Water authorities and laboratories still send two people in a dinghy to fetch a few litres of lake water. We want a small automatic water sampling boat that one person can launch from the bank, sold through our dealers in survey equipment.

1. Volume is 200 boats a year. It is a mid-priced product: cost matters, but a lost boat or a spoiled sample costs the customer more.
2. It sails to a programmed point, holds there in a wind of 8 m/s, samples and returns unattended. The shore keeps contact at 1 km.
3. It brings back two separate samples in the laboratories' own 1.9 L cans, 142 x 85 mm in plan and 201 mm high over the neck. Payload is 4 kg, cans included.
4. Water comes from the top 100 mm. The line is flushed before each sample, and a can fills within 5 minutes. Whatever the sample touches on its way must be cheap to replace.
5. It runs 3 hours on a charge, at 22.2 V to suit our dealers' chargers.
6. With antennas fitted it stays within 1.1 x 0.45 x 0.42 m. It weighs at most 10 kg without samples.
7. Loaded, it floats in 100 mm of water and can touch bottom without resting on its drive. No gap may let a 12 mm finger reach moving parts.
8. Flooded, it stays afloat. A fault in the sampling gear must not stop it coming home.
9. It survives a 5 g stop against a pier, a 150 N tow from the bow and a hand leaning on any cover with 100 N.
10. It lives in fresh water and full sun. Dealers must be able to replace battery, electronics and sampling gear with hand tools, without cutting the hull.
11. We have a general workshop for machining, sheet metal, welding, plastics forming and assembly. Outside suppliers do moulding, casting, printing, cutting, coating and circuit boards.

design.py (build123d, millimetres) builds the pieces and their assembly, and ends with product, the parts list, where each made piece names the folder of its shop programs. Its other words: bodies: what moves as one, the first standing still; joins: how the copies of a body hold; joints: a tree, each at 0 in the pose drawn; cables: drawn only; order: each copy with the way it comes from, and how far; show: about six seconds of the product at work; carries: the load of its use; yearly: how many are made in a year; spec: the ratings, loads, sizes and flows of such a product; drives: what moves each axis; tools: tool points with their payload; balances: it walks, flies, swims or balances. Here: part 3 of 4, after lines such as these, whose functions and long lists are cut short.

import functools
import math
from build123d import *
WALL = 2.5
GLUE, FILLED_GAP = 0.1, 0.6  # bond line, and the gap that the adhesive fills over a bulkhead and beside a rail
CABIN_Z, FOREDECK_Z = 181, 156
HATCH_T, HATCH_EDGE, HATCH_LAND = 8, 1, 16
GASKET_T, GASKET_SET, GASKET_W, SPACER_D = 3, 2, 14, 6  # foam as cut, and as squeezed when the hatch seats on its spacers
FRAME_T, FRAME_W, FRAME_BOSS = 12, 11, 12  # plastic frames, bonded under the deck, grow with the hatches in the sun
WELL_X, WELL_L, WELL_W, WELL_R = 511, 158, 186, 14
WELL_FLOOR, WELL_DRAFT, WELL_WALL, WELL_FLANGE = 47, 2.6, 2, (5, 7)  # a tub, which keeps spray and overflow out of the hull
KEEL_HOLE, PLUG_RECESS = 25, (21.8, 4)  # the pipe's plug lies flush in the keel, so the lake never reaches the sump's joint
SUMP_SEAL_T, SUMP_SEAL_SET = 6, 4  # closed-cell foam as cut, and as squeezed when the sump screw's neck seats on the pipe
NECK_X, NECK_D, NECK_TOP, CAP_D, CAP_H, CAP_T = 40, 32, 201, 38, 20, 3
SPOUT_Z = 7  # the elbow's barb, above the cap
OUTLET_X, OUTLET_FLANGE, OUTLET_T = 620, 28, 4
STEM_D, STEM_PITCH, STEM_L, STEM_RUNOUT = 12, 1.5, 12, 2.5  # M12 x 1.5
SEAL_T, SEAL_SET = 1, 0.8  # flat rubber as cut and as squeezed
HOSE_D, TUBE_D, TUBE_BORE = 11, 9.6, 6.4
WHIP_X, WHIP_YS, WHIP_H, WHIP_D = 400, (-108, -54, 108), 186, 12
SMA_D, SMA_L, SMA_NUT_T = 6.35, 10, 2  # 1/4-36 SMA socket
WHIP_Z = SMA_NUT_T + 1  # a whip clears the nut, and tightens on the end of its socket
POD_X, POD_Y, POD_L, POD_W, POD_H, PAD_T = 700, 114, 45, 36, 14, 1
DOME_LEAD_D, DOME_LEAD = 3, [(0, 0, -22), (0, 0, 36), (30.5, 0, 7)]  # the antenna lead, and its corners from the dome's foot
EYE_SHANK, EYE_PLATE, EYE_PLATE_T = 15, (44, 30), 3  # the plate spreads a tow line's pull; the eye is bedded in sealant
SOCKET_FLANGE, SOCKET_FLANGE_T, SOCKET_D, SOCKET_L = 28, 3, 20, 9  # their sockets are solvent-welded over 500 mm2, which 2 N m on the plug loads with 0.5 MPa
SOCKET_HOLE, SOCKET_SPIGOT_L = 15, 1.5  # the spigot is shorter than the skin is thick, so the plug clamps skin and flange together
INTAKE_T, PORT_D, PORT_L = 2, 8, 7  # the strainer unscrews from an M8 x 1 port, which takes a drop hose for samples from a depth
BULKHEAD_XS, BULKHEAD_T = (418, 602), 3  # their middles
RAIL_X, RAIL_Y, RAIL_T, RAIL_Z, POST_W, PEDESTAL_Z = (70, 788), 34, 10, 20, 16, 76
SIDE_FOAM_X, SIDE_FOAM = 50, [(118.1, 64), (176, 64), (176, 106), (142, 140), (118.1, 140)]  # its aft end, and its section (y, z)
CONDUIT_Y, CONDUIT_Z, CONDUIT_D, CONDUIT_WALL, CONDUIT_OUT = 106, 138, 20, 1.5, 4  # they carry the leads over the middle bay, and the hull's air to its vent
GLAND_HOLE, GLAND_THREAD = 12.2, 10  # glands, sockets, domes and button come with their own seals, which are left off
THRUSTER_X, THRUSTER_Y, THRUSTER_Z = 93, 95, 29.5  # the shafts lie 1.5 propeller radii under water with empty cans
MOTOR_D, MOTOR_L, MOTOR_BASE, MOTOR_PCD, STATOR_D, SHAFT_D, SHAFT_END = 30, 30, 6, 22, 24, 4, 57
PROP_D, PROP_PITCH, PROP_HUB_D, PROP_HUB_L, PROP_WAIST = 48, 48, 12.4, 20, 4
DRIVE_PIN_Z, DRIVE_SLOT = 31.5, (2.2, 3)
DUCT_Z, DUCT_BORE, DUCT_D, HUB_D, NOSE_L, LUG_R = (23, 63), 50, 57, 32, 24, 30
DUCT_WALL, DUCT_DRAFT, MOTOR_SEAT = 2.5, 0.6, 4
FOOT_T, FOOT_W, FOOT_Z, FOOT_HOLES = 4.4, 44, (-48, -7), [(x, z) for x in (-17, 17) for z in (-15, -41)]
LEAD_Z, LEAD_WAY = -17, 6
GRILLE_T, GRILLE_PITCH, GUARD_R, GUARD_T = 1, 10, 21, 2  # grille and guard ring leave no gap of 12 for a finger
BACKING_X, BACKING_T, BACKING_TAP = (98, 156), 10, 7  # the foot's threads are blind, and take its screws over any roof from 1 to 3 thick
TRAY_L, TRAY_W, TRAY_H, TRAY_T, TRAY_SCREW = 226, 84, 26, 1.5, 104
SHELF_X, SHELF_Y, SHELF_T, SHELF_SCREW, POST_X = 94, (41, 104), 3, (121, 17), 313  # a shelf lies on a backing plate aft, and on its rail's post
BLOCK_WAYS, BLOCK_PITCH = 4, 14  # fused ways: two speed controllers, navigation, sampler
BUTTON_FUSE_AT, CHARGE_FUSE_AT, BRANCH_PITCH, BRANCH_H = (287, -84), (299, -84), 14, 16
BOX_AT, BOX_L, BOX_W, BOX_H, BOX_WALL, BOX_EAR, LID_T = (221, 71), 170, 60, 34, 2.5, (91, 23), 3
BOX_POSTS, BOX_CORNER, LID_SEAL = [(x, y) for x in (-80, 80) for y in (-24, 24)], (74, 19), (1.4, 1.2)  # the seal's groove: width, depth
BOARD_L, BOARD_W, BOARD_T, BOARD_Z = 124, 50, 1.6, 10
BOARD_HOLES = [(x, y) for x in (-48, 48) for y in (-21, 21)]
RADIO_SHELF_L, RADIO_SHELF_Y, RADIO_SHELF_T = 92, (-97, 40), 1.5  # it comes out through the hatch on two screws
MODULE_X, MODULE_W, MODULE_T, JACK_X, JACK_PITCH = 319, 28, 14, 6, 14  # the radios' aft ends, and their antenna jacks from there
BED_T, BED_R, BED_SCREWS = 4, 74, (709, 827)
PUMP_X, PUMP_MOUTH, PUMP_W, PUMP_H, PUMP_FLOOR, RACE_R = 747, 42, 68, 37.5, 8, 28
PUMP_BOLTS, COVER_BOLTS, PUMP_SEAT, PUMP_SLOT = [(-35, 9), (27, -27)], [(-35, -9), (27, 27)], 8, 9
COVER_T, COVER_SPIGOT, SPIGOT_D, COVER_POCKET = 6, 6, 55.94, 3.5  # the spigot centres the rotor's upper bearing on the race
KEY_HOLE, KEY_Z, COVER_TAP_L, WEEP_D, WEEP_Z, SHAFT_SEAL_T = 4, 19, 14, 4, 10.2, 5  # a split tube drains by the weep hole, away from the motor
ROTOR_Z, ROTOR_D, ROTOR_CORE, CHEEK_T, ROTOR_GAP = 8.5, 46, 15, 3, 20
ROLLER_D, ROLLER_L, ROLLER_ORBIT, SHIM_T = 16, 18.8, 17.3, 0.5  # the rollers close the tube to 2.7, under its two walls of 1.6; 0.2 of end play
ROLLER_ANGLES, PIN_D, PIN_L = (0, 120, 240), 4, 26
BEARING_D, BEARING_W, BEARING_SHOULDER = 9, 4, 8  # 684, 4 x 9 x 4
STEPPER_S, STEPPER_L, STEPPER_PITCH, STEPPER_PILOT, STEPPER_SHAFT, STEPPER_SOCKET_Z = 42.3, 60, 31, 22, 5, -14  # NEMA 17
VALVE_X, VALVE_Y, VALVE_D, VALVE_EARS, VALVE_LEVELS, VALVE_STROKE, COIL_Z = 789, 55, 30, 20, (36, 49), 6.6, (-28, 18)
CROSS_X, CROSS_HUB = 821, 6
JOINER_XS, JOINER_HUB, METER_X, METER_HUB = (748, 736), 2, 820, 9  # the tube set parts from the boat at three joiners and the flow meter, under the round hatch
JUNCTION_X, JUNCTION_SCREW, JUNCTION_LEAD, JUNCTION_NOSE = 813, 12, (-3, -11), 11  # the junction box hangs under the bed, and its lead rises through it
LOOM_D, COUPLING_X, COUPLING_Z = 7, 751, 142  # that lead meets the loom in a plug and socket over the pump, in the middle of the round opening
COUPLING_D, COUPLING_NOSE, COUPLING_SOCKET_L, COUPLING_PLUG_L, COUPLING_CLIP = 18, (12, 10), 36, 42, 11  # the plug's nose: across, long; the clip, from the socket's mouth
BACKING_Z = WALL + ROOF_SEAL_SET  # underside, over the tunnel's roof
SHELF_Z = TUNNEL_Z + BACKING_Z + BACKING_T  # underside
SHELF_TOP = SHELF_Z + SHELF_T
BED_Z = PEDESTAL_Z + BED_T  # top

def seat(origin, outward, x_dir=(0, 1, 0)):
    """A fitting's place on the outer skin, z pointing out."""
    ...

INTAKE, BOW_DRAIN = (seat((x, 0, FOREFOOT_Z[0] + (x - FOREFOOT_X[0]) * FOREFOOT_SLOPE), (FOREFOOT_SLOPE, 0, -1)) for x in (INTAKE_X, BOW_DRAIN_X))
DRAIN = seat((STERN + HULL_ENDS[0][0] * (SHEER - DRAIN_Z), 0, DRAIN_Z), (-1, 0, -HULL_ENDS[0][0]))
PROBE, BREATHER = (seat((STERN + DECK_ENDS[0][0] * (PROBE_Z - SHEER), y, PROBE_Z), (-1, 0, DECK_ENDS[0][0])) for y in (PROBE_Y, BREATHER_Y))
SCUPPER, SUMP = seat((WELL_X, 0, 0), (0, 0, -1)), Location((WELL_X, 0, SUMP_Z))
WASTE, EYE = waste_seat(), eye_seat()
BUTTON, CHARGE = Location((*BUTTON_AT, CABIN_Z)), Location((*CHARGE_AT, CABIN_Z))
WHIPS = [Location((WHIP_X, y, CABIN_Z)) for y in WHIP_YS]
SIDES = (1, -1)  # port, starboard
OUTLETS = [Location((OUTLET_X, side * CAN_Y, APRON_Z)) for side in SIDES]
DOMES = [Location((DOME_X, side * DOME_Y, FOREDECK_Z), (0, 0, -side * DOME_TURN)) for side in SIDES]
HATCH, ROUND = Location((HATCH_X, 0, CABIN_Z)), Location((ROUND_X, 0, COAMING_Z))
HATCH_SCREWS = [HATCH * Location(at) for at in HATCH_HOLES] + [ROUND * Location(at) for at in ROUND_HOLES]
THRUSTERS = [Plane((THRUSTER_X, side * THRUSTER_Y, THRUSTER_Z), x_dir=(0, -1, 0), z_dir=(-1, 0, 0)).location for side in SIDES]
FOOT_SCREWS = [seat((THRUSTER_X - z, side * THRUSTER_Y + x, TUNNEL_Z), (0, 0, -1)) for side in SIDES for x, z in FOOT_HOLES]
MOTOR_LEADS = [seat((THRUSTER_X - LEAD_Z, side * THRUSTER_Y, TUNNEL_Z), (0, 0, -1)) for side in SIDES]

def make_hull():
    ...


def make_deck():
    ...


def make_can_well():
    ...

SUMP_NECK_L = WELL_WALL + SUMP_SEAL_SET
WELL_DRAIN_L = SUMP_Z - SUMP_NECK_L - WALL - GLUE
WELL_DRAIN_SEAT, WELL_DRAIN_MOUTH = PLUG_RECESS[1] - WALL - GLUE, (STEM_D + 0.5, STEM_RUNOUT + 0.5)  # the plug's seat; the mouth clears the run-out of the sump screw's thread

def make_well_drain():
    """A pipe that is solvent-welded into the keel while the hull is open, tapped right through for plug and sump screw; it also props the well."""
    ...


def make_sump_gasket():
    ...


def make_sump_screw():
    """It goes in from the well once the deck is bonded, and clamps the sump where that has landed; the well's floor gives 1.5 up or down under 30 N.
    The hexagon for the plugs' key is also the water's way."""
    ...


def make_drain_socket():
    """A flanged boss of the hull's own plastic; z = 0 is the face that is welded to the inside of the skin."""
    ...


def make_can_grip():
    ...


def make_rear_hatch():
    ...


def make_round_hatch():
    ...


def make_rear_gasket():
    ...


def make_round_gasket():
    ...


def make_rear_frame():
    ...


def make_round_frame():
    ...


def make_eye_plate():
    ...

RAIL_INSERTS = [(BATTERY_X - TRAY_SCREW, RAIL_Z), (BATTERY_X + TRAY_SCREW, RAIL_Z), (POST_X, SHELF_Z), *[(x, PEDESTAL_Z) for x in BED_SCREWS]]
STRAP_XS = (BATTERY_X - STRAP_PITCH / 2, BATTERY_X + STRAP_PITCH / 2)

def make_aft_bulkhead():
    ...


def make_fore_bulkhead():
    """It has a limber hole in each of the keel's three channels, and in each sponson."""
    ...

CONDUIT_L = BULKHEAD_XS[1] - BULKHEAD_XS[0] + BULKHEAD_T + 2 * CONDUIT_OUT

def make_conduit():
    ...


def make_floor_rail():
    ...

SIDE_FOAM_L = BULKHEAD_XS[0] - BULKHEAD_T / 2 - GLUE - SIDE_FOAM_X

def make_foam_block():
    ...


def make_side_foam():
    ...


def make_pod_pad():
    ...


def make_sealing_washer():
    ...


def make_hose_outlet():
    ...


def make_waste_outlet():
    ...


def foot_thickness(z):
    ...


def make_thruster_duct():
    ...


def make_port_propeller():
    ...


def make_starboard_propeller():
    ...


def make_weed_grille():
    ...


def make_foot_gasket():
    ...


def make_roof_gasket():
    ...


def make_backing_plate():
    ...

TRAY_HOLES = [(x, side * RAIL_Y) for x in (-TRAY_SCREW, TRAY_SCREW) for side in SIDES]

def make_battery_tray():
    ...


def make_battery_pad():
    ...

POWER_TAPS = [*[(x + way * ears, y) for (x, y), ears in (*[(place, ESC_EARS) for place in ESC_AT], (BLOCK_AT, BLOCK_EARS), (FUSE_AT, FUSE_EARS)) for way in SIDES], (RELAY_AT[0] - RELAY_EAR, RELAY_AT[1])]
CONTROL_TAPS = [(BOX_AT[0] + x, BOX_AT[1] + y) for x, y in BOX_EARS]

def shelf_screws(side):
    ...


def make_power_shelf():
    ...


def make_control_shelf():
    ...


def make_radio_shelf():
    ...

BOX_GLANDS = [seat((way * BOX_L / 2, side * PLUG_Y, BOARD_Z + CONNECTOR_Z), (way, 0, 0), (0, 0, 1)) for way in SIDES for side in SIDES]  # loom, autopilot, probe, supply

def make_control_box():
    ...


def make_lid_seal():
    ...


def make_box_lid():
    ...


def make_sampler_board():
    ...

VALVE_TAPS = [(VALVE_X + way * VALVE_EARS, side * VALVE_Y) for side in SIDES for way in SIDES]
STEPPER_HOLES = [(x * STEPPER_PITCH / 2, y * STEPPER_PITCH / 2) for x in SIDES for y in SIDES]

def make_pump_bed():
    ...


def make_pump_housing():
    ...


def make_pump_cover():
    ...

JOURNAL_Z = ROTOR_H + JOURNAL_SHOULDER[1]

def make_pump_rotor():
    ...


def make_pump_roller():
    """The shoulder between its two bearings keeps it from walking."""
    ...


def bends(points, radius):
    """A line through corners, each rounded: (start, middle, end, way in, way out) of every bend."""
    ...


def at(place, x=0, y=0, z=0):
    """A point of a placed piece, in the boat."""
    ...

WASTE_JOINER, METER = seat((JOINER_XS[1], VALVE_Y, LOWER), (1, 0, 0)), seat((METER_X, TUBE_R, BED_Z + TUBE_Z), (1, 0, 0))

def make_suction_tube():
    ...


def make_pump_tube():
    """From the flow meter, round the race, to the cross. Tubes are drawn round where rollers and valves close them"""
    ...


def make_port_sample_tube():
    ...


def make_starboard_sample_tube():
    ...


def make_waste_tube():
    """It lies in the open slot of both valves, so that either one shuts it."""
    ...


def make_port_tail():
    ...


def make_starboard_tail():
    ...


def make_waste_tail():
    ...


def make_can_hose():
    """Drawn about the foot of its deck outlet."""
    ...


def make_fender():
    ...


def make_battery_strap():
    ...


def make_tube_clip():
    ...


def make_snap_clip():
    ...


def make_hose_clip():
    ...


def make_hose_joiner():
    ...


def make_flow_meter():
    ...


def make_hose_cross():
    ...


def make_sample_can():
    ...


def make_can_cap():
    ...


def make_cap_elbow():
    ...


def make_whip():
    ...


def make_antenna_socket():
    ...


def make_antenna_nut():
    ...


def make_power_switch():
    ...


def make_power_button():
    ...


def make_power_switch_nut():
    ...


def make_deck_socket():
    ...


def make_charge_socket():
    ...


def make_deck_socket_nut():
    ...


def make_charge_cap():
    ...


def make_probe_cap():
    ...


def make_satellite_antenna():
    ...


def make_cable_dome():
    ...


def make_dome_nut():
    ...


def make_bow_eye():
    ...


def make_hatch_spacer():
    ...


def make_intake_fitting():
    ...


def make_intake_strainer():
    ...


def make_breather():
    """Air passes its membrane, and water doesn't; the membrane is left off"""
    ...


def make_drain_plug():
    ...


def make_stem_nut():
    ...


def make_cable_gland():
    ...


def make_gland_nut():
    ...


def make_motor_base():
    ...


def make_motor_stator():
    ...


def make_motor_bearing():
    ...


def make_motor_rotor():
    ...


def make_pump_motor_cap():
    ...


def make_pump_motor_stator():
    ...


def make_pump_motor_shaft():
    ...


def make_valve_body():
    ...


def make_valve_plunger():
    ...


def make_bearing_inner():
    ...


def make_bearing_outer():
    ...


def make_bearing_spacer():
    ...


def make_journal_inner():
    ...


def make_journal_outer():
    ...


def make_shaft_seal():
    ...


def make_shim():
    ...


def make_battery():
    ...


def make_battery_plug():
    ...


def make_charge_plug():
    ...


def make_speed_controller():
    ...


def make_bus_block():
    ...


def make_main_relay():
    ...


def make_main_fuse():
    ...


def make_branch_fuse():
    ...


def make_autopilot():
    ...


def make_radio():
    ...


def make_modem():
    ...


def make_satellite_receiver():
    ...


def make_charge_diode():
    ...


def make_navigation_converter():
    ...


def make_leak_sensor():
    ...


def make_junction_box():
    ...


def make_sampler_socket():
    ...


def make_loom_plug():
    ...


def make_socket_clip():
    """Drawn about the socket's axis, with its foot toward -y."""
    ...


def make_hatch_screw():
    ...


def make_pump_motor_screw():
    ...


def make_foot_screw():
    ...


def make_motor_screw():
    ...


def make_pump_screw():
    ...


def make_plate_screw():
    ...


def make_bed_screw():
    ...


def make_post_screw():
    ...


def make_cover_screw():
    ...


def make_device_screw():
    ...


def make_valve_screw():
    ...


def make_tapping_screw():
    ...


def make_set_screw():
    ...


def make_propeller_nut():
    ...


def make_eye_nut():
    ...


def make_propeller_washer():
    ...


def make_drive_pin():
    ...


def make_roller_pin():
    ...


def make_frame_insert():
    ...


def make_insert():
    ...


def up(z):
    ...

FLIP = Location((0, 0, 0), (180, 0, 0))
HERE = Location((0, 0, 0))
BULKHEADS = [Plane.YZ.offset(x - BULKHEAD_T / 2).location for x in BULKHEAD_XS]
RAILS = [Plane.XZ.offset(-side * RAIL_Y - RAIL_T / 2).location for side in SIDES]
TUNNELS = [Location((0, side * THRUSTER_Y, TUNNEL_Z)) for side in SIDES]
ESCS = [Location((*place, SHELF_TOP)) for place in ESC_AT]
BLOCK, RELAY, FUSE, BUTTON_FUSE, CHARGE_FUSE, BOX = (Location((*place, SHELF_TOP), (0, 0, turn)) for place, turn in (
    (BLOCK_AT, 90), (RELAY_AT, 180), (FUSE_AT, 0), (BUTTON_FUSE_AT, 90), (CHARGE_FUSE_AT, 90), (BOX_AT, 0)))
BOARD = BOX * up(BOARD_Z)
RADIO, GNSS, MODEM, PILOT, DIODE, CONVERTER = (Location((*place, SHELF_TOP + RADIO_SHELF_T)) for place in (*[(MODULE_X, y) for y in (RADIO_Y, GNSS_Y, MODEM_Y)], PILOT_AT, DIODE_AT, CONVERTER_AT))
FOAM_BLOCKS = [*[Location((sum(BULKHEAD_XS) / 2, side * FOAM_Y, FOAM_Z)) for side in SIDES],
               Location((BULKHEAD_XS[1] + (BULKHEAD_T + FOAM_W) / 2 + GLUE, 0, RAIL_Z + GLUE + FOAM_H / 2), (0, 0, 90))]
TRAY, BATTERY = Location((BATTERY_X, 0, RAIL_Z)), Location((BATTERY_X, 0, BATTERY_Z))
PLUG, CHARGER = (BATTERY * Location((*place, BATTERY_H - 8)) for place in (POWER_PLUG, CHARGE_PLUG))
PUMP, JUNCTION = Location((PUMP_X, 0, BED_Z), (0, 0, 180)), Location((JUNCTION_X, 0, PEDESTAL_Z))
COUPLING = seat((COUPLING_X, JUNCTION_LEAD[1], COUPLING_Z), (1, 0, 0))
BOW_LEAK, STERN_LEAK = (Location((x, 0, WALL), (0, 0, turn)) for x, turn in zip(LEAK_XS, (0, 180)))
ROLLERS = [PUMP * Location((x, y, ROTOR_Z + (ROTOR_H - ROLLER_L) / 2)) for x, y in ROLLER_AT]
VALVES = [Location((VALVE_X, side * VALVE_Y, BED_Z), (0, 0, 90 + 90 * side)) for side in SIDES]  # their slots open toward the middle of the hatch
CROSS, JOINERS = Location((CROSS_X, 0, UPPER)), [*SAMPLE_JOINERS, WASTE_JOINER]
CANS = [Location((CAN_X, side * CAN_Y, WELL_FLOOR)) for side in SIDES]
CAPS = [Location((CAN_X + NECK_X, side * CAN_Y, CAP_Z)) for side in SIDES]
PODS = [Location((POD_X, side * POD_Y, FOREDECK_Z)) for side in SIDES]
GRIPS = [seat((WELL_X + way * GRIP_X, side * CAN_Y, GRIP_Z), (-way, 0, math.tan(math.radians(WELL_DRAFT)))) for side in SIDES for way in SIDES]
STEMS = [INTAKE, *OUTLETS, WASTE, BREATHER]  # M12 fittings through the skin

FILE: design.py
PLUG_SEATS = [DRAIN, BOW_DRAIN, SCUPPER * up(-PLUG_RECESS[1])]
MOTOR_BOLTS = [Location((0, 0, 0), (0, 0, a)) * Location((MOTOR_PCD / 2, 0, -MOTOR_SEAT)) * FLIP for a in range(45, 360, 90)]
LUGS = [Location((0, 0, 0), (0, 0, a)) * Location((LUG_R, 0, DUCT_Z[1] + GRILLE_T)) for a in range(45, 360, 90)]
TUBE_CLIPS = [*[place * up(-STEM_L - 4) for place in (INTAKE, *OUTLETS, WASTE)],
              *[CROSS * Plane((0, 0, 0), x_dir=(0, 0, 1), z_dir=way).location * up(CROSS_HUB + 4) for way in ((1, 0, 0), (0, 1, 0), (0, -1, 0), (-1, 0, 0))],
              *[place * up(-JOINER_HUB - 4) for place in JOINERS], METER * up(METER_HUB + 4)]
SNAP_CLIPS = [*[place * up(JOINER_HUB + 4) for place in JOINERS], METER * up(-METER_HUB - 4)]  # closed by hand, through the round hatch
HOSE_CLIPS = [*[place * up(OUTLET_T + 4) for place in OUTLETS], *[place * Plane((9, 0, SPOUT_Z), x_dir=(0, 1, 0), z_dir=(1, 0, 0)).location for place in CAPS]]

if __name__ == "__main__":
    rail, insert, foam, backing, gasket, washer, stem_nut = make_floor_rail(), make_insert(), make_foam_block(), make_backing_plate(), make_foot_gasket(), make_sealing_washer(), make_stem_nut()
    duct, base, stator, bell, motor_bearing, grille = make_thruster_duct(), make_motor_base(), make_motor_stator(), make_motor_rotor(), make_motor_bearing(), make_weed_grille()
    hatch_screw, foot_screw, motor_screw, tapping, spacer = make_hatch_screw(), make_foot_screw(), make_motor_screw(), make_tapping_screw(), make_hatch_spacer()
    plate_screw, bed_screw, device_screw, valve_screw, pump_screw, pump_motor_screw = make_plate_screw(), make_bed_screw(), make_device_screw(), make_valve_screw(), make_pump_screw(), make_pump_motor_screw()
    drive_pin, propeller_washer, propeller_nut, gland, gland_nut = make_drive_pin(), make_propeller_washer(), make_propeller_nut(), make_cable_gland(), make_gland_nut()
    frame_insert, conduit, side_foam, grip, drain_plug = make_frame_insert(), make_conduit(), make_side_foam(), make_can_grip(), make_drain_plug()
    post_screw, cover_screw, bearing_spacer, joiner, snap_clip = make_post_screw(), make_cover_screw(), make_bearing_spacer(), make_hose_joiner(), make_snap_clip()
    roller, inner, outer, shim, roller_pin, valve, plunger = make_pump_roller(), make_bearing_inner(), make_bearing_outer(), make_shim(), make_roller_pin(), make_valve_body(), make_valve_plunger()
    can, cap, elbow, can_hose, outlet, tube_clip, hose_clip = make_sample_can(), make_can_cap(), make_cap_elbow(), make_can_hose(), make_hose_outlet(), make_tube_clip(), make_hose_clip()
    whip, sma, sma_nut, pod, pod_pad, dome, dome_nut = make_whip(), make_antenna_socket(), make_antenna_nut(), make_satellite_antenna(), make_pod_pad(), make_cable_dome(), make_dome_nut()
    socket_nut, controller, strap, branch = make_deck_socket_nut(), make_speed_controller(), make_battery_strap(), make_branch_fuse()
    drain_socket, roof_gasket, leak_sensor = make_drain_socket(), make_roof_gasket(), make_leak_sensor()
    assembly = Compound(children=[
        HERE * make_hull(),  # Hull-1
        HERE * make_deck(),  # Deck-1
        HERE * make_fender(),  # Fender-1
        HERE * make_can_well(),  # Can well-1
        Location((WELL_X, 0, WALL + GLUE)) * make_well_drain(),  # Well drain-1
        SUMP * up(-WELL_WALL - (SUMP_SEAL_T + SUMP_SEAL_SET) / 2) * make_sump_gasket(),  # Sump gasket-1
        SUMP * make_sump_screw(),  # Sump screw-1
        *[place * up(-WALL - GLUE) * drain_socket for place in (DRAIN, BOW_DRAIN)],  # Drain socket
        *[place * grip for place in GRIPS],  # Can grip
        HATCH * up(GASKET_SET) * make_rear_hatch(),  # Rear hatch-1
        ROUND * up(GASKET_SET) * make_round_hatch(),  # Round hatch-1
        HATCH * make_rear_gasket(),  # Rear gasket-1
        ROUND * make_round_gasket(),  # Round gasket-1
        HATCH * up(-WALL - FRAME_T) * make_rear_frame(),  # Rear frame-1
        ROUND * up(-WALL - FRAME_T) * make_round_frame(),  # Round frame-1
        *[place * up(-WALL) * frame_insert for place in HATCH_SCREWS],  # Frame insert
        *[place * spacer for place in HATCH_SCREWS],  # Hatch spacer
        *[place * up(GASKET_SET + HATCH_T) * hatch_screw for place in HATCH_SCREWS],  # Hatch screw
        BULKHEADS[0] * make_aft_bulkhead(),  # Aft bulkhead-1
        BULKHEADS[1] * make_fore_bulkhead(),  # Fore bulkhead-1
        *[place * rail for place in RAILS],  # Floor rail
        *[Location((x, side * RAIL_Y, z)) * insert for side in SIDES for x, z in RAIL_INSERTS],  # Insert
        *[seat((sum(BULKHEAD_XS) / 2, side * CONDUIT_Y, CONDUIT_Z), (1, 0, 0)) * conduit for side in SIDES],  # Conduit
        *[place * foam for place in FOAM_BLOCKS],  # Foam block
        *[Location((SIDE_FOAM_X + SIDE_FOAM_L / 2, 0, 0), (0, 0, turn)) * side_foam for turn in (0, 180)],  # Side foam
        *[place * up(WALL) * roof_gasket for place in TUNNELS],  # Roof gasket
        *[place * up(BACKING_Z) * backing for place in TUNNELS],  # Backing plate
        *[place * up(-SEAL_T) * gasket for place in TUNNELS],  # Foot gasket
        *[place * duct for place in THRUSTERS],  # Thruster duct
        *[place * base for place in THRUSTERS],  # Motor base
        *[place * stator for place in THRUSTERS],  # Motor stator
        *[place * up(z) * motor_bearing for place in THRUSTERS for z in (4, 22)],  # Motor bearing
        *[place * bell for place in THRUSTERS],  # Motor rotor
        *[place * bolt * motor_screw for place in THRUSTERS for bolt in MOTOR_BOLTS],  # Motor screw
        *[place * Location((-6, 0, DRIVE_PIN_Z), (0, 90, 0)) * drive_pin for place in THRUSTERS],  # Drive pin
        THRUSTERS[0] * make_port_propeller(),  # Port propeller-1
        THRUSTERS[1] * make_starboard_propeller(),  # Starboard propeller-1
        *[place * up(MOTOR_L + PROP_HUB_L) * propeller_washer for place in THRUSTERS],  # Propeller washer
        *[place * up(MOTOR_L + PROP_HUB_L + 0.8) * propeller_nut for place in THRUSTERS],  # Propeller nut
        *[place * up(DUCT_Z[1]) * grille for place in THRUSTERS],  # Weed grille
        *[place * lug * tapping for place in THRUSTERS for lug in LUGS],  # Tapping screw
        *[place * up(SEAL_SET + foot_thickness(z + 3.5)) * foot_screw for place, (_, z) in zip(FOOT_SCREWS, 2 * FOOT_HOLES)],  # Foot screw
        *[place * FLIP * up(BACKING_Z + BACKING_T) * gland for place in MOTOR_LEADS],  # Cable gland
        *[BOX * place * gland for place in BOX_GLANDS],  # Cable gland
        *[BOX * place * up(-BOX_WALL - 3) * gland_nut for place in BOX_GLANDS],  # Gland nut
        *[place * washer for place in (*STEMS, *PLUG_SEATS)],  # Sealing washer
        *[place * up(-WALL - 6) * stem_nut for place in STEMS],  # Stem nut
        INTAKE * up(SEAL_SET) * make_intake_fitting(),  # Intake fitting-1
        INTAKE * up(SEAL_SET + INTAKE_T) * make_intake_strainer(),  # Intake strainer-1
        *[place * up(SEAL_SET) * drain_plug for place in PLUG_SEATS],  # Drain plug
        BREATHER * up(SEAL_SET) * make_breather(),  # Breather-1
        *[place * up(SEAL_SET) * outlet for place in OUTLETS],  # Hose outlet
        WASTE * up(SEAL_SET) * make_waste_outlet(),  # Waste outlet-1
        TRAY * make_battery_tray(),  # Battery tray-1
        *[TRAY * Location((x, y, TRAY_T)) * plate_screw for x, y in TRAY_HOLES],  # Plate screw
        TRAY * up(TRAY_T) * make_battery_pad(),  # Battery pad-1
        BATTERY * make_battery(),  # Battery-1
        *[Location((x, 0, RAIL_Z)) * strap for x in STRAP_XS],  # Battery strap
        PLUG * make_battery_plug(),  # Battery plug-1
        CHARGER * make_charge_plug(),  # Charge plug-1
        up(SHELF_Z) * make_control_shelf(),  # Control shelf-1
        up(SHELF_Z) * make_power_shelf(),  # Power shelf-1
        *[Location((x, y, SHELF_TOP)) * plate_screw for side in SIDES for x, y in shelf_screws(side)],  # Plate screw
        up(SHELF_TOP) * make_radio_shelf(),  # Radio shelf-1
        *[Location((POST_X, side * RAIL_Y, SHELF_TOP + RADIO_SHELF_T)) * post_screw for side in SIDES],  # Post screw
        *[place * controller for place in ESCS],  # Speed controller

        BLOCK * make_bus_block(),  # Bus block-1
        RELAY * make_main_relay(),  # Main relay-1
        FUSE * make_main_fuse(),  # Main fuse-1
        *[place * branch for place in (BUTTON_FUSE, CHARGE_FUSE)],  # Branch fuse
        DIODE * make_charge_diode(),  # Charge diode-1
        *[Location((x, y, SHELF_TOP + 2)) * device_screw for x, y in POWER_TAPS + CONTROL_TAPS],  # Device screw
        BOX * make_control_box(),  # Control box-1
        BOARD * make_sampler_board(),  # Sampler board-1
        *[BOARD * Location((x, y, BOARD_T)) * tapping for x, y in BOARD_HOLES],  # Tapping screw
        BOX * up(BOX_H - LID_SEAL[1]) * make_lid_seal(),  # Lid seal-1
        BOX * up(BOX_H) * make_box_lid(),  # Box lid-1
        PILOT * make_autopilot(),  # Autopilot-1
        CONVERTER * make_navigation_converter(),  # Navigation converter-1
        RADIO * make_radio(),  # Radio-1
        MODEM * make_modem(),  # Modem-1
        GNSS * make_satellite_receiver(),  # Satellite receiver-1
        up(PEDESTAL_Z) * make_pump_bed(),  # Pump bed-1
        *[Location((x, side * RAIL_Y, BED_Z)) * bed_screw for side in SIDES for x in BED_SCREWS],  # Bed screw
        JUNCTION * make_junction_box(),  # Junction box-1
        COUPLING * make_sampler_socket(),  # Sampler socket-1
        COUPLING * make_loom_plug(),  # Loom plug-1
        COUPLING * up(COUPLING_CLIP) * make_socket_clip(),  # Socket clip-1
        *[Location((JUNCTION_X + way * JUNCTION_SCREW, 0, BED_Z)) * valve_screw for way in SIDES],  # Valve screw
        *[place * valve for place in VALVES],  # Valve body
        *[place * plunger for place in VALVES],  # Valve plunger
        *[Location((x, y, BED_Z + 3)) * valve_screw for x, y in VALVE_TAPS],  # Valve screw
        *[BOX * Location((x, y, BOX_H + LID_T)) * valve_screw for x, y in BOX_POSTS],  # Valve screw
        *[place * leak_sensor for place in (BOW_LEAK, STERN_LEAK)],  # Leak sensor
        PUMP * make_pump_housing(),  # Pump housing-1
        PUMP * make_pump_motor_cap(),  # Pump motor cap-1
        PUMP * make_pump_motor_stator(),  # Pump motor stator-1
        PUMP * make_pump_motor_shaft(),  # Pump motor shaft-1
        *[PUMP * Location((x, y, PUMP_FLOOR)) * pump_motor_screw for x, y in STEPPER_HOLES],  # Pump motor screw
        *[PUMP * Location((x, y, PUMP_SEAT)) * pump_screw for x, y in PUMP_BOLTS],  # Pump screw
        PUMP * up(PUMP_FLOOR - SHAFT_SEAL_T) * make_shaft_seal(),  # Shaft seal-1
        PUMP * up(ROTOR_Z) * make_pump_rotor(),  # Pump rotor-1
        PUMP * up(ROTOR_Z + JOURNAL_Z) * make_journal_inner(),  # Journal inner-1
        PUMP * up(ROTOR_Z + JOURNAL_Z) * make_journal_outer(),  # Journal outer-1
        PUMP * seat((-7, 0, KEY_Z), (-1, 0, 0)) * make_set_screw(),  # Set screw-1
        *[place * roller for place in ROLLERS],  # Pump roller
        *[place * up(z) * outer for place in ROLLERS for z in (0, ROLLER_L - BEARING_W)],  # Bearing outer
        *[place * up(z) * inner for place in ROLLERS for z in (0, ROLLER_L - BEARING_W)],  # Bearing inner
        *[place * up(BEARING_W) * bearing_spacer for place in ROLLERS],  # Bearing spacer
        *[place * up(z) * shim for place in ROLLERS for z in (-SHIM_T, ROLLER_L)],  # Shim
        *[place * up((ROLLER_L - PIN_L) / 2) * roller_pin for place in ROLLERS],  # Roller pin
        PUMP * up(PUMP_H) * make_pump_cover(),  # Pump cover-1
        *[PUMP * Location((x, y, PUMP_H + COVER_T)) * cover_screw for x, y in COVER_BOLTS],  # Cover screw
        HERE * make_suction_tube(),  # Suction tube-1
        METER * make_flow_meter(),  # Flow meter-1
        HERE * make_pump_tube(),  # Pump tube-1
        CROSS * make_hose_cross(),  # Hose cross-1
        HERE * make_port_sample_tube(),  # Port sample tube-1
        HERE * make_starboard_sample_tube(),  # Starboard sample tube-1
        HERE * make_waste_tube(),  # Waste tube-1
        *[place * joiner for place in JOINERS],  # Hose joiner
        HERE * make_port_tail(),  # Port tail-1
        HERE * make_starboard_tail(),  # Starboard tail-1
        HERE * make_waste_tail(),  # Waste tail-1
        *[place * tube_clip for place in TUBE_CLIPS],  # Tube clip
        *[place * snap_clip for place in SNAP_CLIPS],  # Snap clip
        *[place * can for place in CANS],  # Sample can
        *[place * cap for place in CAPS],  # Can cap
        *[place * elbow for place in CAPS],  # Cap elbow
        *[place * can_hose for place in OUTLETS],  # Can hose
        *[place * hose_clip for place in HOSE_CLIPS],  # Hose clip
        *[place * sma for place in WHIPS],  # Antenna socket
        *[place * sma_nut for place in WHIPS],  # Antenna nut
        *[place * up(WHIP_Z) * whip for place in WHIPS],  # Whip
        BUTTON * make_power_switch(),  # Power switch-1
        BUTTON * make_power_button(),  # Power button-1
        BUTTON * make_power_switch_nut(),  # Power switch nut-1
        CHARGE * make_charge_socket(),  # Charge socket-1
        PROBE * make_deck_socket(),  # Deck socket-1
        *[place * socket_nut for place in (CHARGE, PROBE)],  # Deck socket nut
        CHARGE * make_charge_cap(),  # Charge cap-1
        PROBE * make_probe_cap(),  # Probe cap-1
        *[place * pod_pad for place in PODS],  # Pod pad
        *[place * up(PAD_T) * pod for place in PODS],  # Satellite antenna
        *[place * dome for place in DOMES],  # Cable dome
        *[place * up(-WALL - 5) * dome_nut for place in DOMES],  # Dome nut
        EYE * make_bow_eye(),  # Bow eye-1
        EYE * up(-WALL - EYE_PLATE_T) * make_eye_plate(),  # Eye plate-1
        EYE * up(-WALL - EYE_PLATE_T) * FLIP * make_eye_nut(),  # Eye nut-1
    ])


# ================================================================ the product
def made(name, material, finish):
    return name, {"folder": name.lower().replace(" ", "_"), "material": material, "finish": finish}


def bought(name, what, material, finish, grams, *threads, **more):
    return name, {"bought": what, "material": material, "finish": finish, "grams": grams, **({"threads": list(threads)} if threads else {}), **more}


def standard(name, size, finish="stainless steel", material="stainless steel 316"):
    return name, {"bought": size, "material": material, "finish": finish}


def thread(male, d, pitch, start, end, x=0, y=0):
    return {"male": male, "d": d, "pitch": pitch, "from": [x, y, start], "to": [x, y, end]}


def threaded(entry, *threads):
    return entry[0], {**entry[1], "threads": list(threads)}


def some(name, first, last=None):
    """Copies 1 to first, or first to last."""
    return [f"{name}-{k}" for k in (range(first, last + 1) if last else range(1, first + 1))]


def way(place, sign=1):
    return list((at(place, z=sign) - at(place)).normalized())


def put(copies, direction=(0, 0, 1), travel=60):
    return {"put": [copies] if isinstance(copies, str) else copies, "from": list(direction), "travel": travel}


def laid(copy, how="threaded"):
    return {"put": [copy], "in_place": how}


def cable(d, colour, *points):
    """A lead through these corners, bent at three diameters and a little more."""
    points, through = [Vector(p) for p in points], []
    arcs = bends(points, 3 * d + 0.5)
    marks = [(points[0], points[1] - points[0])]
    for start, middle, end, way_in, way_out in arcs:
        marks += [(start, way_in), (middle, way_in + way_out), (end, way_out)]
    for point, heading in [*marks, (points[-1], points[-1] - points[-2])]:
        if not through or (point - Vector(through[-1][1])).length > 0.6:
            through.append(["boat", [round(v, 2) for v in point], [round(v, 4) for v in heading.normalized()]])
    return {"d": d, "finish": f"{colour} rubber", "through": through}


def arch(d, colour, start, end, z):
    """A lead from one upright terminal to another, over the height z."""
    return cable(d, colour, start, (start.X, start.Y, z), (end.X, end.Y, z), end)


ORANGE, BLACK, WHITE = "#f2761e plastic", "#1c1c1e plastic", "#f4f4f2 plastic"
ALUMINIUM, STAINLESS = "aluminium 5052-H32", "stainless steel 316"
OUTRUNNER = "flooded brushless outrunner motor 2416, 320 KV, 24 V 200 W, potted, shaft 4"
STEPPER = "hybrid stepping motor 42 x 60 with plug socket, 24 V 1.5 A, D shaft 5, 0.75 N m"
VALVE = "solenoid pinch valve 3/2, 12 V 12 W, continuous duty, spring return, for two tubes 6.4 x 9.6"
SWITCH = "panel push button 19 mm, latching, flush, 5 A"
SEALED_BEARING, UPPER_BEARING = "sealed ball bearing 684-2RS, 4 x 9 x 4", "sealed ball bearing 6800-2RS, 10 x 19 x 5"
GLAND = "cable gland M12, long thread, cable 3.5 to 7 mm, nylon, IP68"
SMA, DOME = "SMA bulkhead socket 1/4-36, sealed", "domed cable gland M12, cable 3 mm, with a screw cap and a split insert that passes a made-up SMA lead"
SILICONE, BOX_NAME = "silicone tube 6.4 x 9.6", "stock enclosure 170 x 60 x 37, IP65"
STEM_THREAD = thread(True, STEM_D, STEM_PITCH, -STEM_RUNOUT, -STEM_L)
BRANCH_TUBES, TAILS = ("Port sample tube-1", "Starboard sample tube-1", "Waste tube-1"), ("Port tail-1", "Starboard tail-1", "Waste tail-1")
AFT, FORE, BELOW = (-1, 0, 0), (1, 0, 0), (0, 0, -1)


def thruster_steps(k, propeller_name):
    motor = [f"Motor base-{k}", f"Motor stator-{k}", *some("Motor bearing", 2 * k - 1, 2 * k), f"Motor rotor-{k}"]
    return [{"group": f"motor {k}", "steps": [{"put": motor}, put(f"Drive pin-{k}", (0, 1, 0), 20)]},
            {"group": f"thruster {k}", "steps": [
                {"put": [f"Thruster duct-{k}"]}, put(f"@motor {k}", AFT, 80), put(some("Motor screw", 4 * k - 3, 4 * k), FORE, 50), put(propeller_name, AFT, 50),
                put(f"Propeller washer-{k}", AFT, 30), put(f"Propeller nut-{k}", AFT, 30), put(f"Weed grille-{k}", AFT, 20), put(some("Tapping screw", 4 * k - 3, 4 * k), AFT, 20)]},
            put(f"Foot gasket-{k}", BELOW, 90), put(f"@thruster {k}", BELOW, 100), put(some("Foot screw", 4 * k - 3, 4 * k), BELOW, 90)]


def roller_steps(k):
    return {"group": f"roller {k}", "steps": [{"put": [f"Pump roller-{k}"]}, put([f"Bearing outer-{2 * k - 1}", f"Bearing inner-{2 * k - 1}"], BELOW, 10),
                                              put(f"Bearing spacer-{k}", travel=15), put([f"Bearing outer-{2 * k}", f"Bearing inner-{2 * k}"], travel=10)]}


def fitting_steps(k, name):
    place = STEMS[k - 1]
    return [put(f"Sealing washer-{k}", way(place), 20), put(name, way(place), 40), put(f"Stem nut-{k}", way(place, -1), 26)]


def plug_steps(k):
    outward = way(PLUG_SEATS[k - 1])
    return [put(f"Sealing washer-{len(STEMS) + k}", outward, 20), put(f"Drain plug-{k}", outward, 40)]


def terminal(row, k, z=17):
    """Over a screw of the bus block; row 1 has the supply and the minus bus, row -1 the fused ways."""
    return at(BLOCK, 6 * row, (k - (BLOCK_WAYS - 1) / 2) * BLOCK_PITCH, z)


def jack_loop(module, y, z):
    """An antenna lead's last corners: a loop under the hatch, long enough to screw its plug on outside, and down onto the jack."""
    jack = at(module, JACK_X, y, MODULE_T + 4)
    return [(POST_X - 24, jack.Y, z), (POST_X - 24, jack.Y, z - 20), (jack.X, jack.Y, z - 20), jack]


def in_conduit(side, offset):
    """A lead's two corners beyond the ends of a conduit, the forward one first."""
    return [(sum(BULKHEAD_XS) / 2 + way * (CONDUIT_L / 2 + 14), side * (CONDUIT_Y + offset), CONDUIT_Z - offset) for way in SIDES]


def satellite_lead(k, side):
    return cable(DOME_LEAD_D, "black", at(PODS[k], -POD_L / 2 - 8, 0, DOME_LEAD[-1][2]), *[at(DOMES[k], *p) for p in DOME_LEAD[::-1]],
                 *in_conduit(side, 4), *[(345, 110, 142), (330, -30, 142)] * (side > 0), *[(345, -110, 146)] * (side < 0), *jack_loop(GNSS, side * JACK_PITCH / 2, 146))


def whip_lead(y, module, jack_y):
    z = CABIN_Z - WALL - 12
    return cable(2.5, "black", (WHIP_X, y, z), (WHIP_X, y, 157), (345, y, 157), *jack_loop(module, jack_y, 157))


def data_lead(y, module, x, z):
    """From a socket on the autopilot to one on a module, with the module's 5 V."""
    return arch(3, "grey", at(PILOT, 8, y, 16), at(module, x, 0, MODULE_T), z)


def motor_lead(k, *corners):
    y = SIDES[k] * THRUSTER_Y
    return cable(5, "black", *corners, (THRUSTER_X - LEAD_Z, y, Vector(corners[-1]).Z), (THRUSTER_X - LEAD_Z, y, THRUSTER_Z), at(THRUSTERS[k], z=-1))


def board_lead(k, reach):
    """From a plug on the board, out through its gland."""
    gland = BOX * BOX_GLANDS[k]
    return [at(gland, z=(BOARD_L - BOX_L) / 2), at(gland, z=reach)]


def pumped(turns):
    """The pump so many turns on, with its rollers rolling on the tube."""
    return {"pump": 360 * turns, **{f"roller {k}": 360 * turns * (ROLLER_ORBIT + ROLLER_D / 2) / (ROLLER_D / 2) for k in (1, 2, 3)}}


# Rails, all from the 6S pack (22.2 V, 16 Ah, BMS with thermistor; 355 Wh, over three hours at 90 W):
#   22.2 V, 30 A: battery plug, main fuse, main relay, bus block (4 mm2). The deck button feeds the relay's coil through a 5 A fuse, so it cuts every drive.
#   22.2 V, 13 A each at the peak, fused 15 A: bus block to two reversible 30 A speed controllers; three-core leads through glands to the thruster motors.
#   22.2 V, 0.3 A, fused 2 A: bus block to the navigation converter, which shares no fuse and no rail with the sampler.
#   5 V, 3 A (1 A drawn): navigation converter to the autopilot, which sends pulses to the speed controllers and feeds radio, modem and satellite receiver
#      through their data leads. The stern's leak probe, a bare pair of electrodes, goes straight to the autopilot's leak input.
#   22.2 V, 2.2 A, fused 5 A: bus block to the sampler board (J1). Its eleven-core loom (J2) runs through the port conduit to a plug over the pump, and on to the junction box,
#      for the pump's stepper (DRV8825, 1.5 A a phase, 3.9 mL a turn, 500 mL a minute at 130 rpm), both valves, the flow meter and the bow's leak probe.
#      Only data and ground join board and autopilot (J4), on a port of their own. The board stops the pump, and the autopilot turns for home,
#      on a leak, on a driver or sensor fault, or when the flow falls short of the steps; the autopilot also does so when the board falls silent.
#   12 V, 3 A: converter on the board, steady down to an empty pack. It feeds the valves (a 40 milliohm MOSFET and a diode each, 1 A, one at a time)
#      and, through a 0.75 A resettable fuse and a blocking diode, the four-pole probe socket (J3), whose RS-485 lines are clamped.
#   5 V, 2 A (0.1 A drawn): converter on the board, to its own logic and, through a 45 mA current limiter, to the flow meter.
#   25.2 V, 4 A: two-pole charge socket through a blocking diode, which leaves its contacts dead, and a 5 A fuse to the pack's BMS.
# A lead of several cores is drawn as one cable, and the small plugs at its ends are left off
cables = [
    arch(4, "red", at(PLUG, 0, -5.5, 24), at(FUSE, 15, 0, 20), 120),
    arch(4, "black", at(PLUG, 0, 5.5, 24), terminal(1, 1), 138),
    arch(4, "red", at(FUSE, -15, 0, 20), at(RELAY, -9, 0, 34), 125),
    arch(4, "red", at(RELAY, 9, 0, 34), terminal(1, 0), 125),
    arch(2.5, "red", at(FUSE, -18.5, -4.5, 15), at(BUTTON_FUSE, BRANCH_PITCH / 2, 0, BRANCH_H), 104),
    arch(1.6, "red", at(BUTTON, -4.75, 0, -37), at(BUTTON_FUSE, -BRANCH_PITCH / 2, 0, BRANCH_H), 130),
    arch(1.6, "yellow", at(BUTTON, 4.75, 0, -37), at(RELAY, 0, 9, 34), 123),
    arch(1.6, "black", at(RELAY, 0, -9, 34), terminal(1, 3), 143),
    *[arch(5, "red", terminal(-1, k), at(place, x, 10, 16), z) for place, x, k, z in zip(ESCS, (20, -20), (1, 0), (110, 118))],
    *[cable(2, colour, terminal(row, 2), terminal(row, 2, 27 + 2 * row), (133 + 2 * row, -111, 105 + 2 * row), (160, -112, 87 + 1.5 * row), (405 + 1.5 * row, -112, 87 + 1.5 * row),
            (405 + 1.5 * row, -80, 101 + 1.5 * row), at(CONVERTER, 3 * row, -15, 21 + 1.5 * row), at(CONVERTER, 3 * row, -15, 9)) for colour, row in (("red", -1), ("black", 1))],
    *[arch(2, colour, at(CONVERTER, 2 * row + 2, 15, 9), at(PILOT, 17, 3 * row - 4, 15), 112) for colour, row in (("red", -1), ("black", 1))],
    cable(2.5, "grey", at(STERN_LEAK, -12, 0, 4), (338, 0, WALL + 4), (338, 0, 30), (338, 50, 30), (338, 50, 103), at(PILOT, -3, 16, 24.4), at(PILOT, -3, 16, 15)),
    motor_lead(0, at(ESCS[1], 20, -8, 16), at(ESCS[1], 20, -8, 52), (150, -108, 127.5), (76, -108, 127.5), (76, -60, 140), (76, 60, 140), (76, THRUSTER_Y, 115)),
    motor_lead(1, at(ESCS[0], -16, 0, 16), at(ESCS[0], -16, 0, 36)),
    *[cable(2, "grey", at(PILOT, x, -14, 15), at(PILOT, x, -14, z - PILOT.position.Z), (308, -60, z), at(place, 0, -12, z - SHELF_TOP), at(place, 0, -12, 16)) for place, x, z in zip(ESCS, (-16, -10), (113, 109))],
    cable(4, "red", *board_lead(3, 52), (84, -60, 110), terminal(-1, 3, 34.5), terminal(-1, 3)),
    cable(4, "black", *board_lead(2, 74), (62, -50, 110), at(PROBE, z=-34), at(PROBE, z=-16)),
    cable(4, "grey", *board_lead(1, 66), at(PILOT, 31, 28, 36), at(PILOT, -8, 10, 40), at(PILOT, -8, 10, 15)),
    cable(LOOM_D, "grey", *board_lead(0, 46), in_conduit(1, -2.5)[1], (650, CONDUIT_Y - 2.5, CONDUIT_Z + 2.5), at(COUPLING, z=-COUPLING_PLUG_L - 34), at(COUPLING, z=-COUPLING_PLUG_L)),
    cable(LOOM_D, "grey", at(COUPLING, z=COUPLING_SOCKET_L), at(JUNCTION, *JUNCTION_LEAD, COUPLING_Z - PEDESTAL_Z), at(JUNCTION, *JUNCTION_LEAD, BED_T + 8)),
    cable(5, "black", at(JUNCTION, -18, 0, STEPPER_SOCKET_Z + BED_T), at(PUMP, -STEPPER_S / 2 - 6, 0, STEPPER_SOCKET_Z)),
    *[cable(4, "black", at(JUNCTION, -12, side * 17, -16), (VALVE_X + 5, side * (VALVE_Y - 14), PEDESTAL_Z - 16)) for side in SIDES],
    cable(2.5, "grey", at(JUNCTION, 18, 0, -10), at(JUNCTION, 42, 0, -10), at(METER, -14, -12, 35), at(METER, 0, -12, 16), at(METER, 0, -12, 6)),
    cable(2.5, "grey", at(BOW_LEAK, -12, 0, 4), at(BOW_LEAK, -22, 0, 4), at(BOW_LEAK, -22, -22, 4), (JUNCTION_X - 40, -22, 9), at(JUNCTION, 0, 0, -52), at(JUNCTION, 0, 0, -32)),
    cable(3.5, "red", at(CHARGE, z=-16), at(CHARGE, z=-30), at(DIODE, 0, 12, 60), at(DIODE, 0, 12, 12)),
    cable(3.5, "red", at(DIODE, 0, -12, 12), at(DIODE, 0, -12, 26), (384, -100, 103), at(CHARGE_FUSE, -BRANCH_PITCH / 2, 0, 28), at(CHARGE_FUSE, -BRANCH_PITCH / 2, 0, BRANCH_H)),
    arch(3.5, "red", at(CHARGE_FUSE, BRANCH_PITCH / 2, 0, BRANCH_H), at(CHARGER, z=18), 118),
    data_lead(-12, MODEM, 46, 104), data_lead(0, GNSS, 42, 110), data_lead(12, RADIO, 56, 116),
    whip_lead(WHIP_YS[0], RADIO, -JACK_PITCH / 2), whip_lead(WHIP_YS[1], RADIO, JACK_PITCH / 2), whip_lead(WHIP_YS[2], MODEM, 0),
    *[satellite_lead(k, side) for k, side in enumerate(SIDES)],
]

product = {
    "name": "Automatic water sampling boat",
    "yearly": 200,
    "pieces": dict([
        made("Hull", "ASA", ORANGE),
        made("Deck", "ASA", ORANGE),
        made("Can well", "ASA", ORANGE),
        threaded(made("Well drain", "ASA", BLACK), thread(False, STEM_D, STEM_PITCH, WELL_DRAIN_L - WELL_DRAIN_MOUTH[1], WELL_DRAIN_SEAT)),
        made("Sump gasket", "foam", "black foam"),
        threaded(made("Sump screw", "acetal (POM)", BLACK), thread(True, STEM_D, STEM_PITCH, -SUMP_NECK_L - STEM_RUNOUT, -SUMP_NECK_L - STEM_L)),
        threaded(made("Drain socket", "ASA", BLACK), thread(False, STEM_D, STEM_PITCH, SOCKET_SPIGOT_L, -SOCKET_L)),
        made("Can grip", "foam", "black foam"),
        made("Rear hatch", "ASA", BLACK),
        made("Round hatch", "ASA", BLACK),
        made("Rear gasket", "foam", "black foam"),
        made("Round gasket", "foam", "black foam"),
        made("Rear frame", "ABS", "light grey plastic"),
        made("Round frame", "ABS", "light grey plastic"),
        made("Eye plate", ALUMINIUM, "aluminium"),
        made("Aft bulkhead", "ABS", "light grey plastic"),
        made("Fore bulkhead", "ABS", "light grey plastic"),
        made("Floor rail", "ABS", "light grey plastic"),
        made("Conduit", "PVC", "grey plastic"),
        made("Foam block", "foam", "#9cc4e4 foam"),
        made("Side foam", "foam", "#9cc4e4 foam"),
        made("Backing plate", ALUMINIUM, "aluminium"),
        made("Foot gasket", "rubber EPDM", "black rubber"),
        made("Roof gasket", "rubber EPDM", "black rubber"),
        made("Sealing washer", "rubber EPDM", "black rubber"),
        made("Pod pad", "foam", "black foam"),
        made("Thruster duct", "PA6-GF30", BLACK),
        made("Port propeller", "PA6-GF30", BLACK),
        made("Starboard propeller", "PA6-GF30", BLACK),
        made("Weed grille", STAINLESS, "stainless steel"),
        threaded(made("Hose outlet", "acetal (POM)", BLACK), STEM_THREAD),
        threaded(made("Waste outlet", "acetal (POM)", BLACK), STEM_THREAD),
        made("Battery tray", ALUMINIUM, "aluminium"),
        made("Battery pad", "foam", "black foam"),
        made("Control shelf", ALUMINIUM, "aluminium"),
        made("Power shelf", ALUMINIUM, "aluminium"),
        made("Radio shelf", ALUMINIUM, "aluminium"),
        made("Sampler board", "FR4", "green"),
        made("Pump bed", ALUMINIUM, "aluminium"),
        made("Pump housing", "acetal (POM)", WHITE),
        made("Pump cover", "acrylic", "clear"),
        made("Pump rotor", "aluminium 6061-T6", "aluminium"),
        made("Pump roller", "acetal (POM)", BLACK),
        bought("Fender", "rub rail, EPDM extrusion 24 x 14, cut to 2.4 m", "rubber EPDM", "#2c2c2f rubber", 620),
        bought("Motor base", OUTRUNNER, "aluminium 6061-T6", "black anodised", 16, *[thread(False, 3, 0.5, 0, MOTOR_BASE, *list(at(p))[:2]) for p in MOTOR_BOLTS]),
        bought("Motor stator", OUTRUNNER, "copper on silicon steel", "copper", 42),
        bought("Motor bearing", OUTRUNNER, "stainless steel 420", "stainless steel", 1.2),
        bought("Motor rotor", OUTRUNNER, STAINLESS, "stainless steel", 42, thread(True, SHAFT_D, 0.7, SHAFT_END - 9, SHAFT_END)),
        bought("Pump motor cap", STEPPER, "die-cast aluminium", "aluminium", 27, *[thread(False, 3, 0.5, 0, -4.5, *p) for p in STEPPER_HOLES]),
        bought("Pump motor stator", STEPPER, "laminated steel", "black paint", 335),
        bought("Pump motor shaft", STEPPER, "stainless steel 303", "ground steel", 120),
        bought("Valve body", VALVE, "aluminium 6061-T6", "black anodised", 175),
        bought("Valve plunger", VALVE, "stainless steel 430", "stainless steel", 45),
        bought("Suction tube", SILICONE, "silicone", "#e6e2d2 rubber", 6, tube=TUBE_D),
        bought("Pump tube", "two-stop silicone pump tube 6.4 x 9.6", "silicone", "#e6e2d2 rubber", 16, tube=TUBE_D),
        bought("Port sample tube", SILICONE, "silicone", "#e6e2d2 rubber", 5, tube=TUBE_D),
        bought("Starboard sample tube", SILICONE, "silicone", "#e6e2d2 rubber", 5, tube=TUBE_D),
        bought("Waste tube", SILICONE, "silicone", "#e6e2d2 rubber", 22, tube=TUBE_D),
        *[bought(name, SILICONE, "silicone", "#e6e2d2 rubber", 7, tube=TUBE_D) for name in ("Port tail", "Starboard tail", "Waste tail")],
        bought("Can hose", "EPDM hose 6.4 x 11", "rubber EPDM", "black rubber", 9, tube=HOSE_D),
        bought("Hose joiner", "straight barbed joiner for 6.4 hose", "PP", WHITE, 1),
        bought("Hose cross", "barbed cross for 6.4 hose", "PP", WHITE, 3),
        bought("Tube clip", "ear clamp, hose clip 10.5", "stainless steel 304", "stainless steel", 0.8),
        bought("Snap clip", "snap hose clip 9.5, nylon, reusable", "PA6", WHITE, 0.3),
        bought("Hose clip", "snap hose clip 11, nylon", "PA6", BLACK, 0.3),
        bought("Flow meter", "in-line flow sensor 0.1 to 1.5 L/min, Hall pulses, 5 V 0.05 W, sealed, barbs for 6.4 hose", "PP", WHITE, 12),
        bought("Leak sensor", "potted water leak probe, two bare electrodes, passive, self-adhesive", "ABS", "#2450a0 plastic", 5),
        bought("Sample can", "jerrycan 1.9 L (half gallon), blow moulded, neck 32", "HDPE", WHITE, 105, thread(True, NECK_D, 3, NECK_TOP - 14, NECK_TOP, NECK_X)),
        bought("Can cap", "vented jerrycan cap 32 with an M8 port", "PP", WHITE, 8, thread(False, NECK_D, 3, -CAP_T, -CAP_H), thread(False, 8, 1, 0, -CAP_T)),
        bought("Cap elbow", "barbed elbow M8 x 1 for 6.4 hose", "PP", "#e4e4de plastic", 2, thread(True, 8, 1, 0, -8)),
        bought("Intake fitting", "through-hull fitting M12 x 1.5 for 6.4 hose, with an M8 x 1 port", STAINLESS, "stainless steel", 20,
               thread(True, STEM_D, STEM_PITCH, 0, -STEM_L), thread(False, PORT_D, 1, INTAKE_T, INTAKE_T - PORT_L)),
        bought("Intake strainer", "flat suction strainer M8 x 1", STAINLESS, "stainless steel", 10, thread(True, PORT_D, 1, 0, 1 - PORT_L)),
        bought("Breather", "screw-in membrane vent M12 x 1.5, IP68", "PA6", BLACK, 3, thread(True, STEM_D, STEM_PITCH, 0, -STEM_L)),
        bought("Drain plug", "drain plug M12 x 1.5", "PA6", BLACK, 3, thread(True, STEM_D, STEM_PITCH, 0, -STEM_L)),
        bought("Stem nut", "nylon locknut M12 x 1.5", "PA6", BLACK, 1.2, thread(False, STEM_D, STEM_PITCH, 0, 6)),
        bought("Cable gland", GLAND, "PA6", "light grey plastic", 4, thread(True, 12, 1.5, 0, -GLAND_THREAD)),
        bought("Gland nut", "gland locknut M12 x 1.5", "nickel brass", "nickel", 2, thread(False, 12, 1.5, 0, 3)),
        bought("Whip", "whip antenna, 5 dBi, SMA", "TPE", BLACK, 20, thread(False, SMA_D, 0.706, 0, SMA_L - WHIP_Z)),
        bought("Antenna socket", SMA, "brass C360", "gold", 4, thread(True, SMA_D, 0.706, -WALL, SMA_L)),
        bought("Antenna nut", "SMA panel nut 1/4-36", "brass C360", "gold", 0.4, thread(False, SMA_D, 0.706, 0, SMA_NUT_T)),
        bought("Satellite antenna", "active GNSS patch antenna, 3 V, IP67", "ASA", BLACK, 42),
        bought("Cable dome", DOME, "PA6", BLACK, 6, thread(True, STEM_D, 1, 0, -9)),
        bought("Dome nut", "nylon locknut M12 x 1", "PA6", BLACK, 0.8, thread(False, STEM_D, 1, 0, 5)),
        bought("Power switch", SWITCH, "stainless steel 304", "stainless steel", 21.6, thread(True, 19, 1, 0, -16)),
        bought("Power button", SWITCH, "stainless steel 304", "stainless steel", 3.6),
        bought("Power switch nut", "panel nut M19 x 1", "nickel brass", "nickel", 4.2, thread(False, 19, 1, -WALL, -WALL - 3)),
        bought("Charge socket", "sealed panel socket M16, 2 female contacts, keyed, 7 A", "nickel brass", "nickel", 14, thread(True, 16, 1, 0, -10)),
        bought("Deck socket", "sealed panel socket M16, 4 female contacts, keyed, 5 A", "nickel brass", "nickel", 14, thread(True, 16, 1, 0, -10)),
        bought("Deck socket nut", "panel nut M16 x 1", "nickel brass", "nickel", 2.5, thread(False, 16, 1, -WALL, -WALL - 3)),
        bought("Charge cap", "rubber dust cap 16 with tether", "rubber EPDM", "black rubber", 2),
        bought("Probe cap", "domed rubber cap 16", "rubber EPDM", "black rubber", 7),
        bought("Bow eye", "marine eye M6, ring 26", STAINLESS, "chrome", 19, thread(True, 6, 1, 0, -EYE_SHANK)),
        bought("Hatch spacer", "spacer 3.2 x 6 x 2", STAINLESS, "stainless steel", 0.3),
        bought("Battery", "lithium battery pack 6S 22.2 V 16 Ah with BMS protection, thermistor and lifting handle", "lithium cells", "#2450a0 plastic", 1950),
        bought("Battery strap", "hook-and-loop strap 20 wide", "fabric", "black fabric", 8),
        bought("Battery plug", "XT90 plug, 90 A", "PA6", "yellow plastic", 9),
        bought("Charge plug", "XT30 plug, 15 A", "PA6", "yellow plastic", 2),
        bought("Speed controller", "reversible brushless speed controller 6S 30 A, potted", "aluminium 6061-T6", "red anodised", 52),
        bought("Bus block", "distribution block 60 A with minus bus and four fused ways (15, 15, 2 and 5 A)", "PA6", BLACK, 50),
        bought("Main relay", "power relay 40 A, coil 24 V 1.6 W with diode", "PBT-GF30", BLACK, 35),
        bought("Main fuse", "MIDI fuse 30 A in holder", "PA6", "dark grey plastic", 30),
        bought("Branch fuse", "mini blade fuse 5 A in a self-adhesive holder", "PA6", BLACK, 6),
        bought("Charge diode", "potted ideal blocking diode module, 40 V 10 A", "PA6", BLACK, 10),
        bought("Control box", f"{BOX_NAME}: flanged base with brass inserts, drilled for four glands", "ABS", "light grey plastic", 75, *[thread(False, 3, 0.5, BOX_H, BOX_H - 7, *p) for p in BOX_POSTS]),
        bought("Lid seal", f"{BOX_NAME}: lid gasket", "silicone", "white rubber", 1),
        bought("Box lid", f"{BOX_NAME}: clear lid", "PC", "clear", 36),
        bought("Autopilot", "potted autopilot module with inertial unit, compass and leak input, sealed plugs, 5 V 1.5 W", "ABS", "#e05a10 plastic", 35),
        bought("Navigation converter", "potted step-down converter module, 7 to 36 V in, 5 V 3 A out, short-circuit proof", "PA6", BLACK, 11),
        bought("Radio", "2.4 GHz control and telemetry radio module, 5 V 1 W", "aluminium 6063-T6", "black anodised", 40),
        bought("Modem", "4G modem module, 5 V 1.5 W", "aluminium 6063-T6", "blue anodised", 35),
        bought("Satellite receiver", "dual-antenna GNSS receiver module, 5 V 0.8 W", "aluminium 6063-T6", "aluminium", 35),
        bought("Junction box", "sealed junction box with a 12-core lead, 5 A", "PA6", "light grey plastic", 28, *[thread(False, 3, 0.5, 0, -6, way * JUNCTION_SCREW) for way in SIDES]),
        bought("Sampler socket", "sealed in-line cable socket 18, 12 contacts, keyed, IP67, 3 A", "PA6", BLACK, 12),
        bought("Loom plug", "sealed push-pull cable plug 18, 12 contacts, keyed, IP67, 3 A", "PA6", "#2450a0 plastic", 14),
        bought("Socket clip", "self-adhesive spring clip 18, nylon", "PA6", WHITE, 1.5, flexible=True),
        bought("Shim", "shim washer 4 x 5.6 x 0.5", "stainless steel 304", "stainless steel", 0.05),
        bought("Bearing inner", SEALED_BEARING, "stainless steel 420", "stainless steel", 0.35),
        bought("Bearing outer", SEALED_BEARING, "stainless steel 420", "stainless steel", 0.65),
        bought("Bearing spacer", "bearing spacer 4.1 x 5.6 x 10.8", "stainless steel 304", "stainless steel", 1),
        bought("Journal inner", UPPER_BEARING, "stainless steel 420", "stainless steel", 1.8),
        bought("Journal outer", UPPER_BEARING, "stainless steel 420", "stainless steel", 3.7),
        bought("Shaft seal", "rotary shaft seal 5 x 22 x 5", "rubber NBR", "black rubber", 2),
        standard("Hatch screw", "ISO10642 M3x20"),
        standard("Pump motor screw", "ISO10642 M3x12"),
        standard("Foot screw", "ISO4762 M4x14"),
        standard("Motor screw", "ISO4762 M3x8"),
        standard("Pump screw", "ISO4762 M4x12"),
        standard("Plate screw", "ISO7380 M4x8"),
        standard("Bed screw", "ISO7380 M4x10"),
        standard("Post screw", "ISO7380 M4x12"),
        standard("Cover screw", "ISO7380 M4x16"),
        standard("Device screw", "ISO7380 M3x6"),
        standard("Valve screw", "ISO7380 M3x8"),
        standard("Tapping screw", "TAPPING 2.9x9.5"),
        standard("Set screw", "ISO4026 M3x5"),
        standard("Propeller nut", "ISO10511 M4"),
        standard("Eye nut", "ISO7040 M6"),
        standard("Propeller washer", "ISO7089 M4"),
        standard("Drive pin", "ISO2338 2x12"),
        standard("Roller pin", "ISO2338 4x26"),
        standard("Insert", "INSERT M4x6", "brass", "brass C360"),
        standard("Frame insert", "INSERT M3x6", "brass", "brass C360"),
    ]),
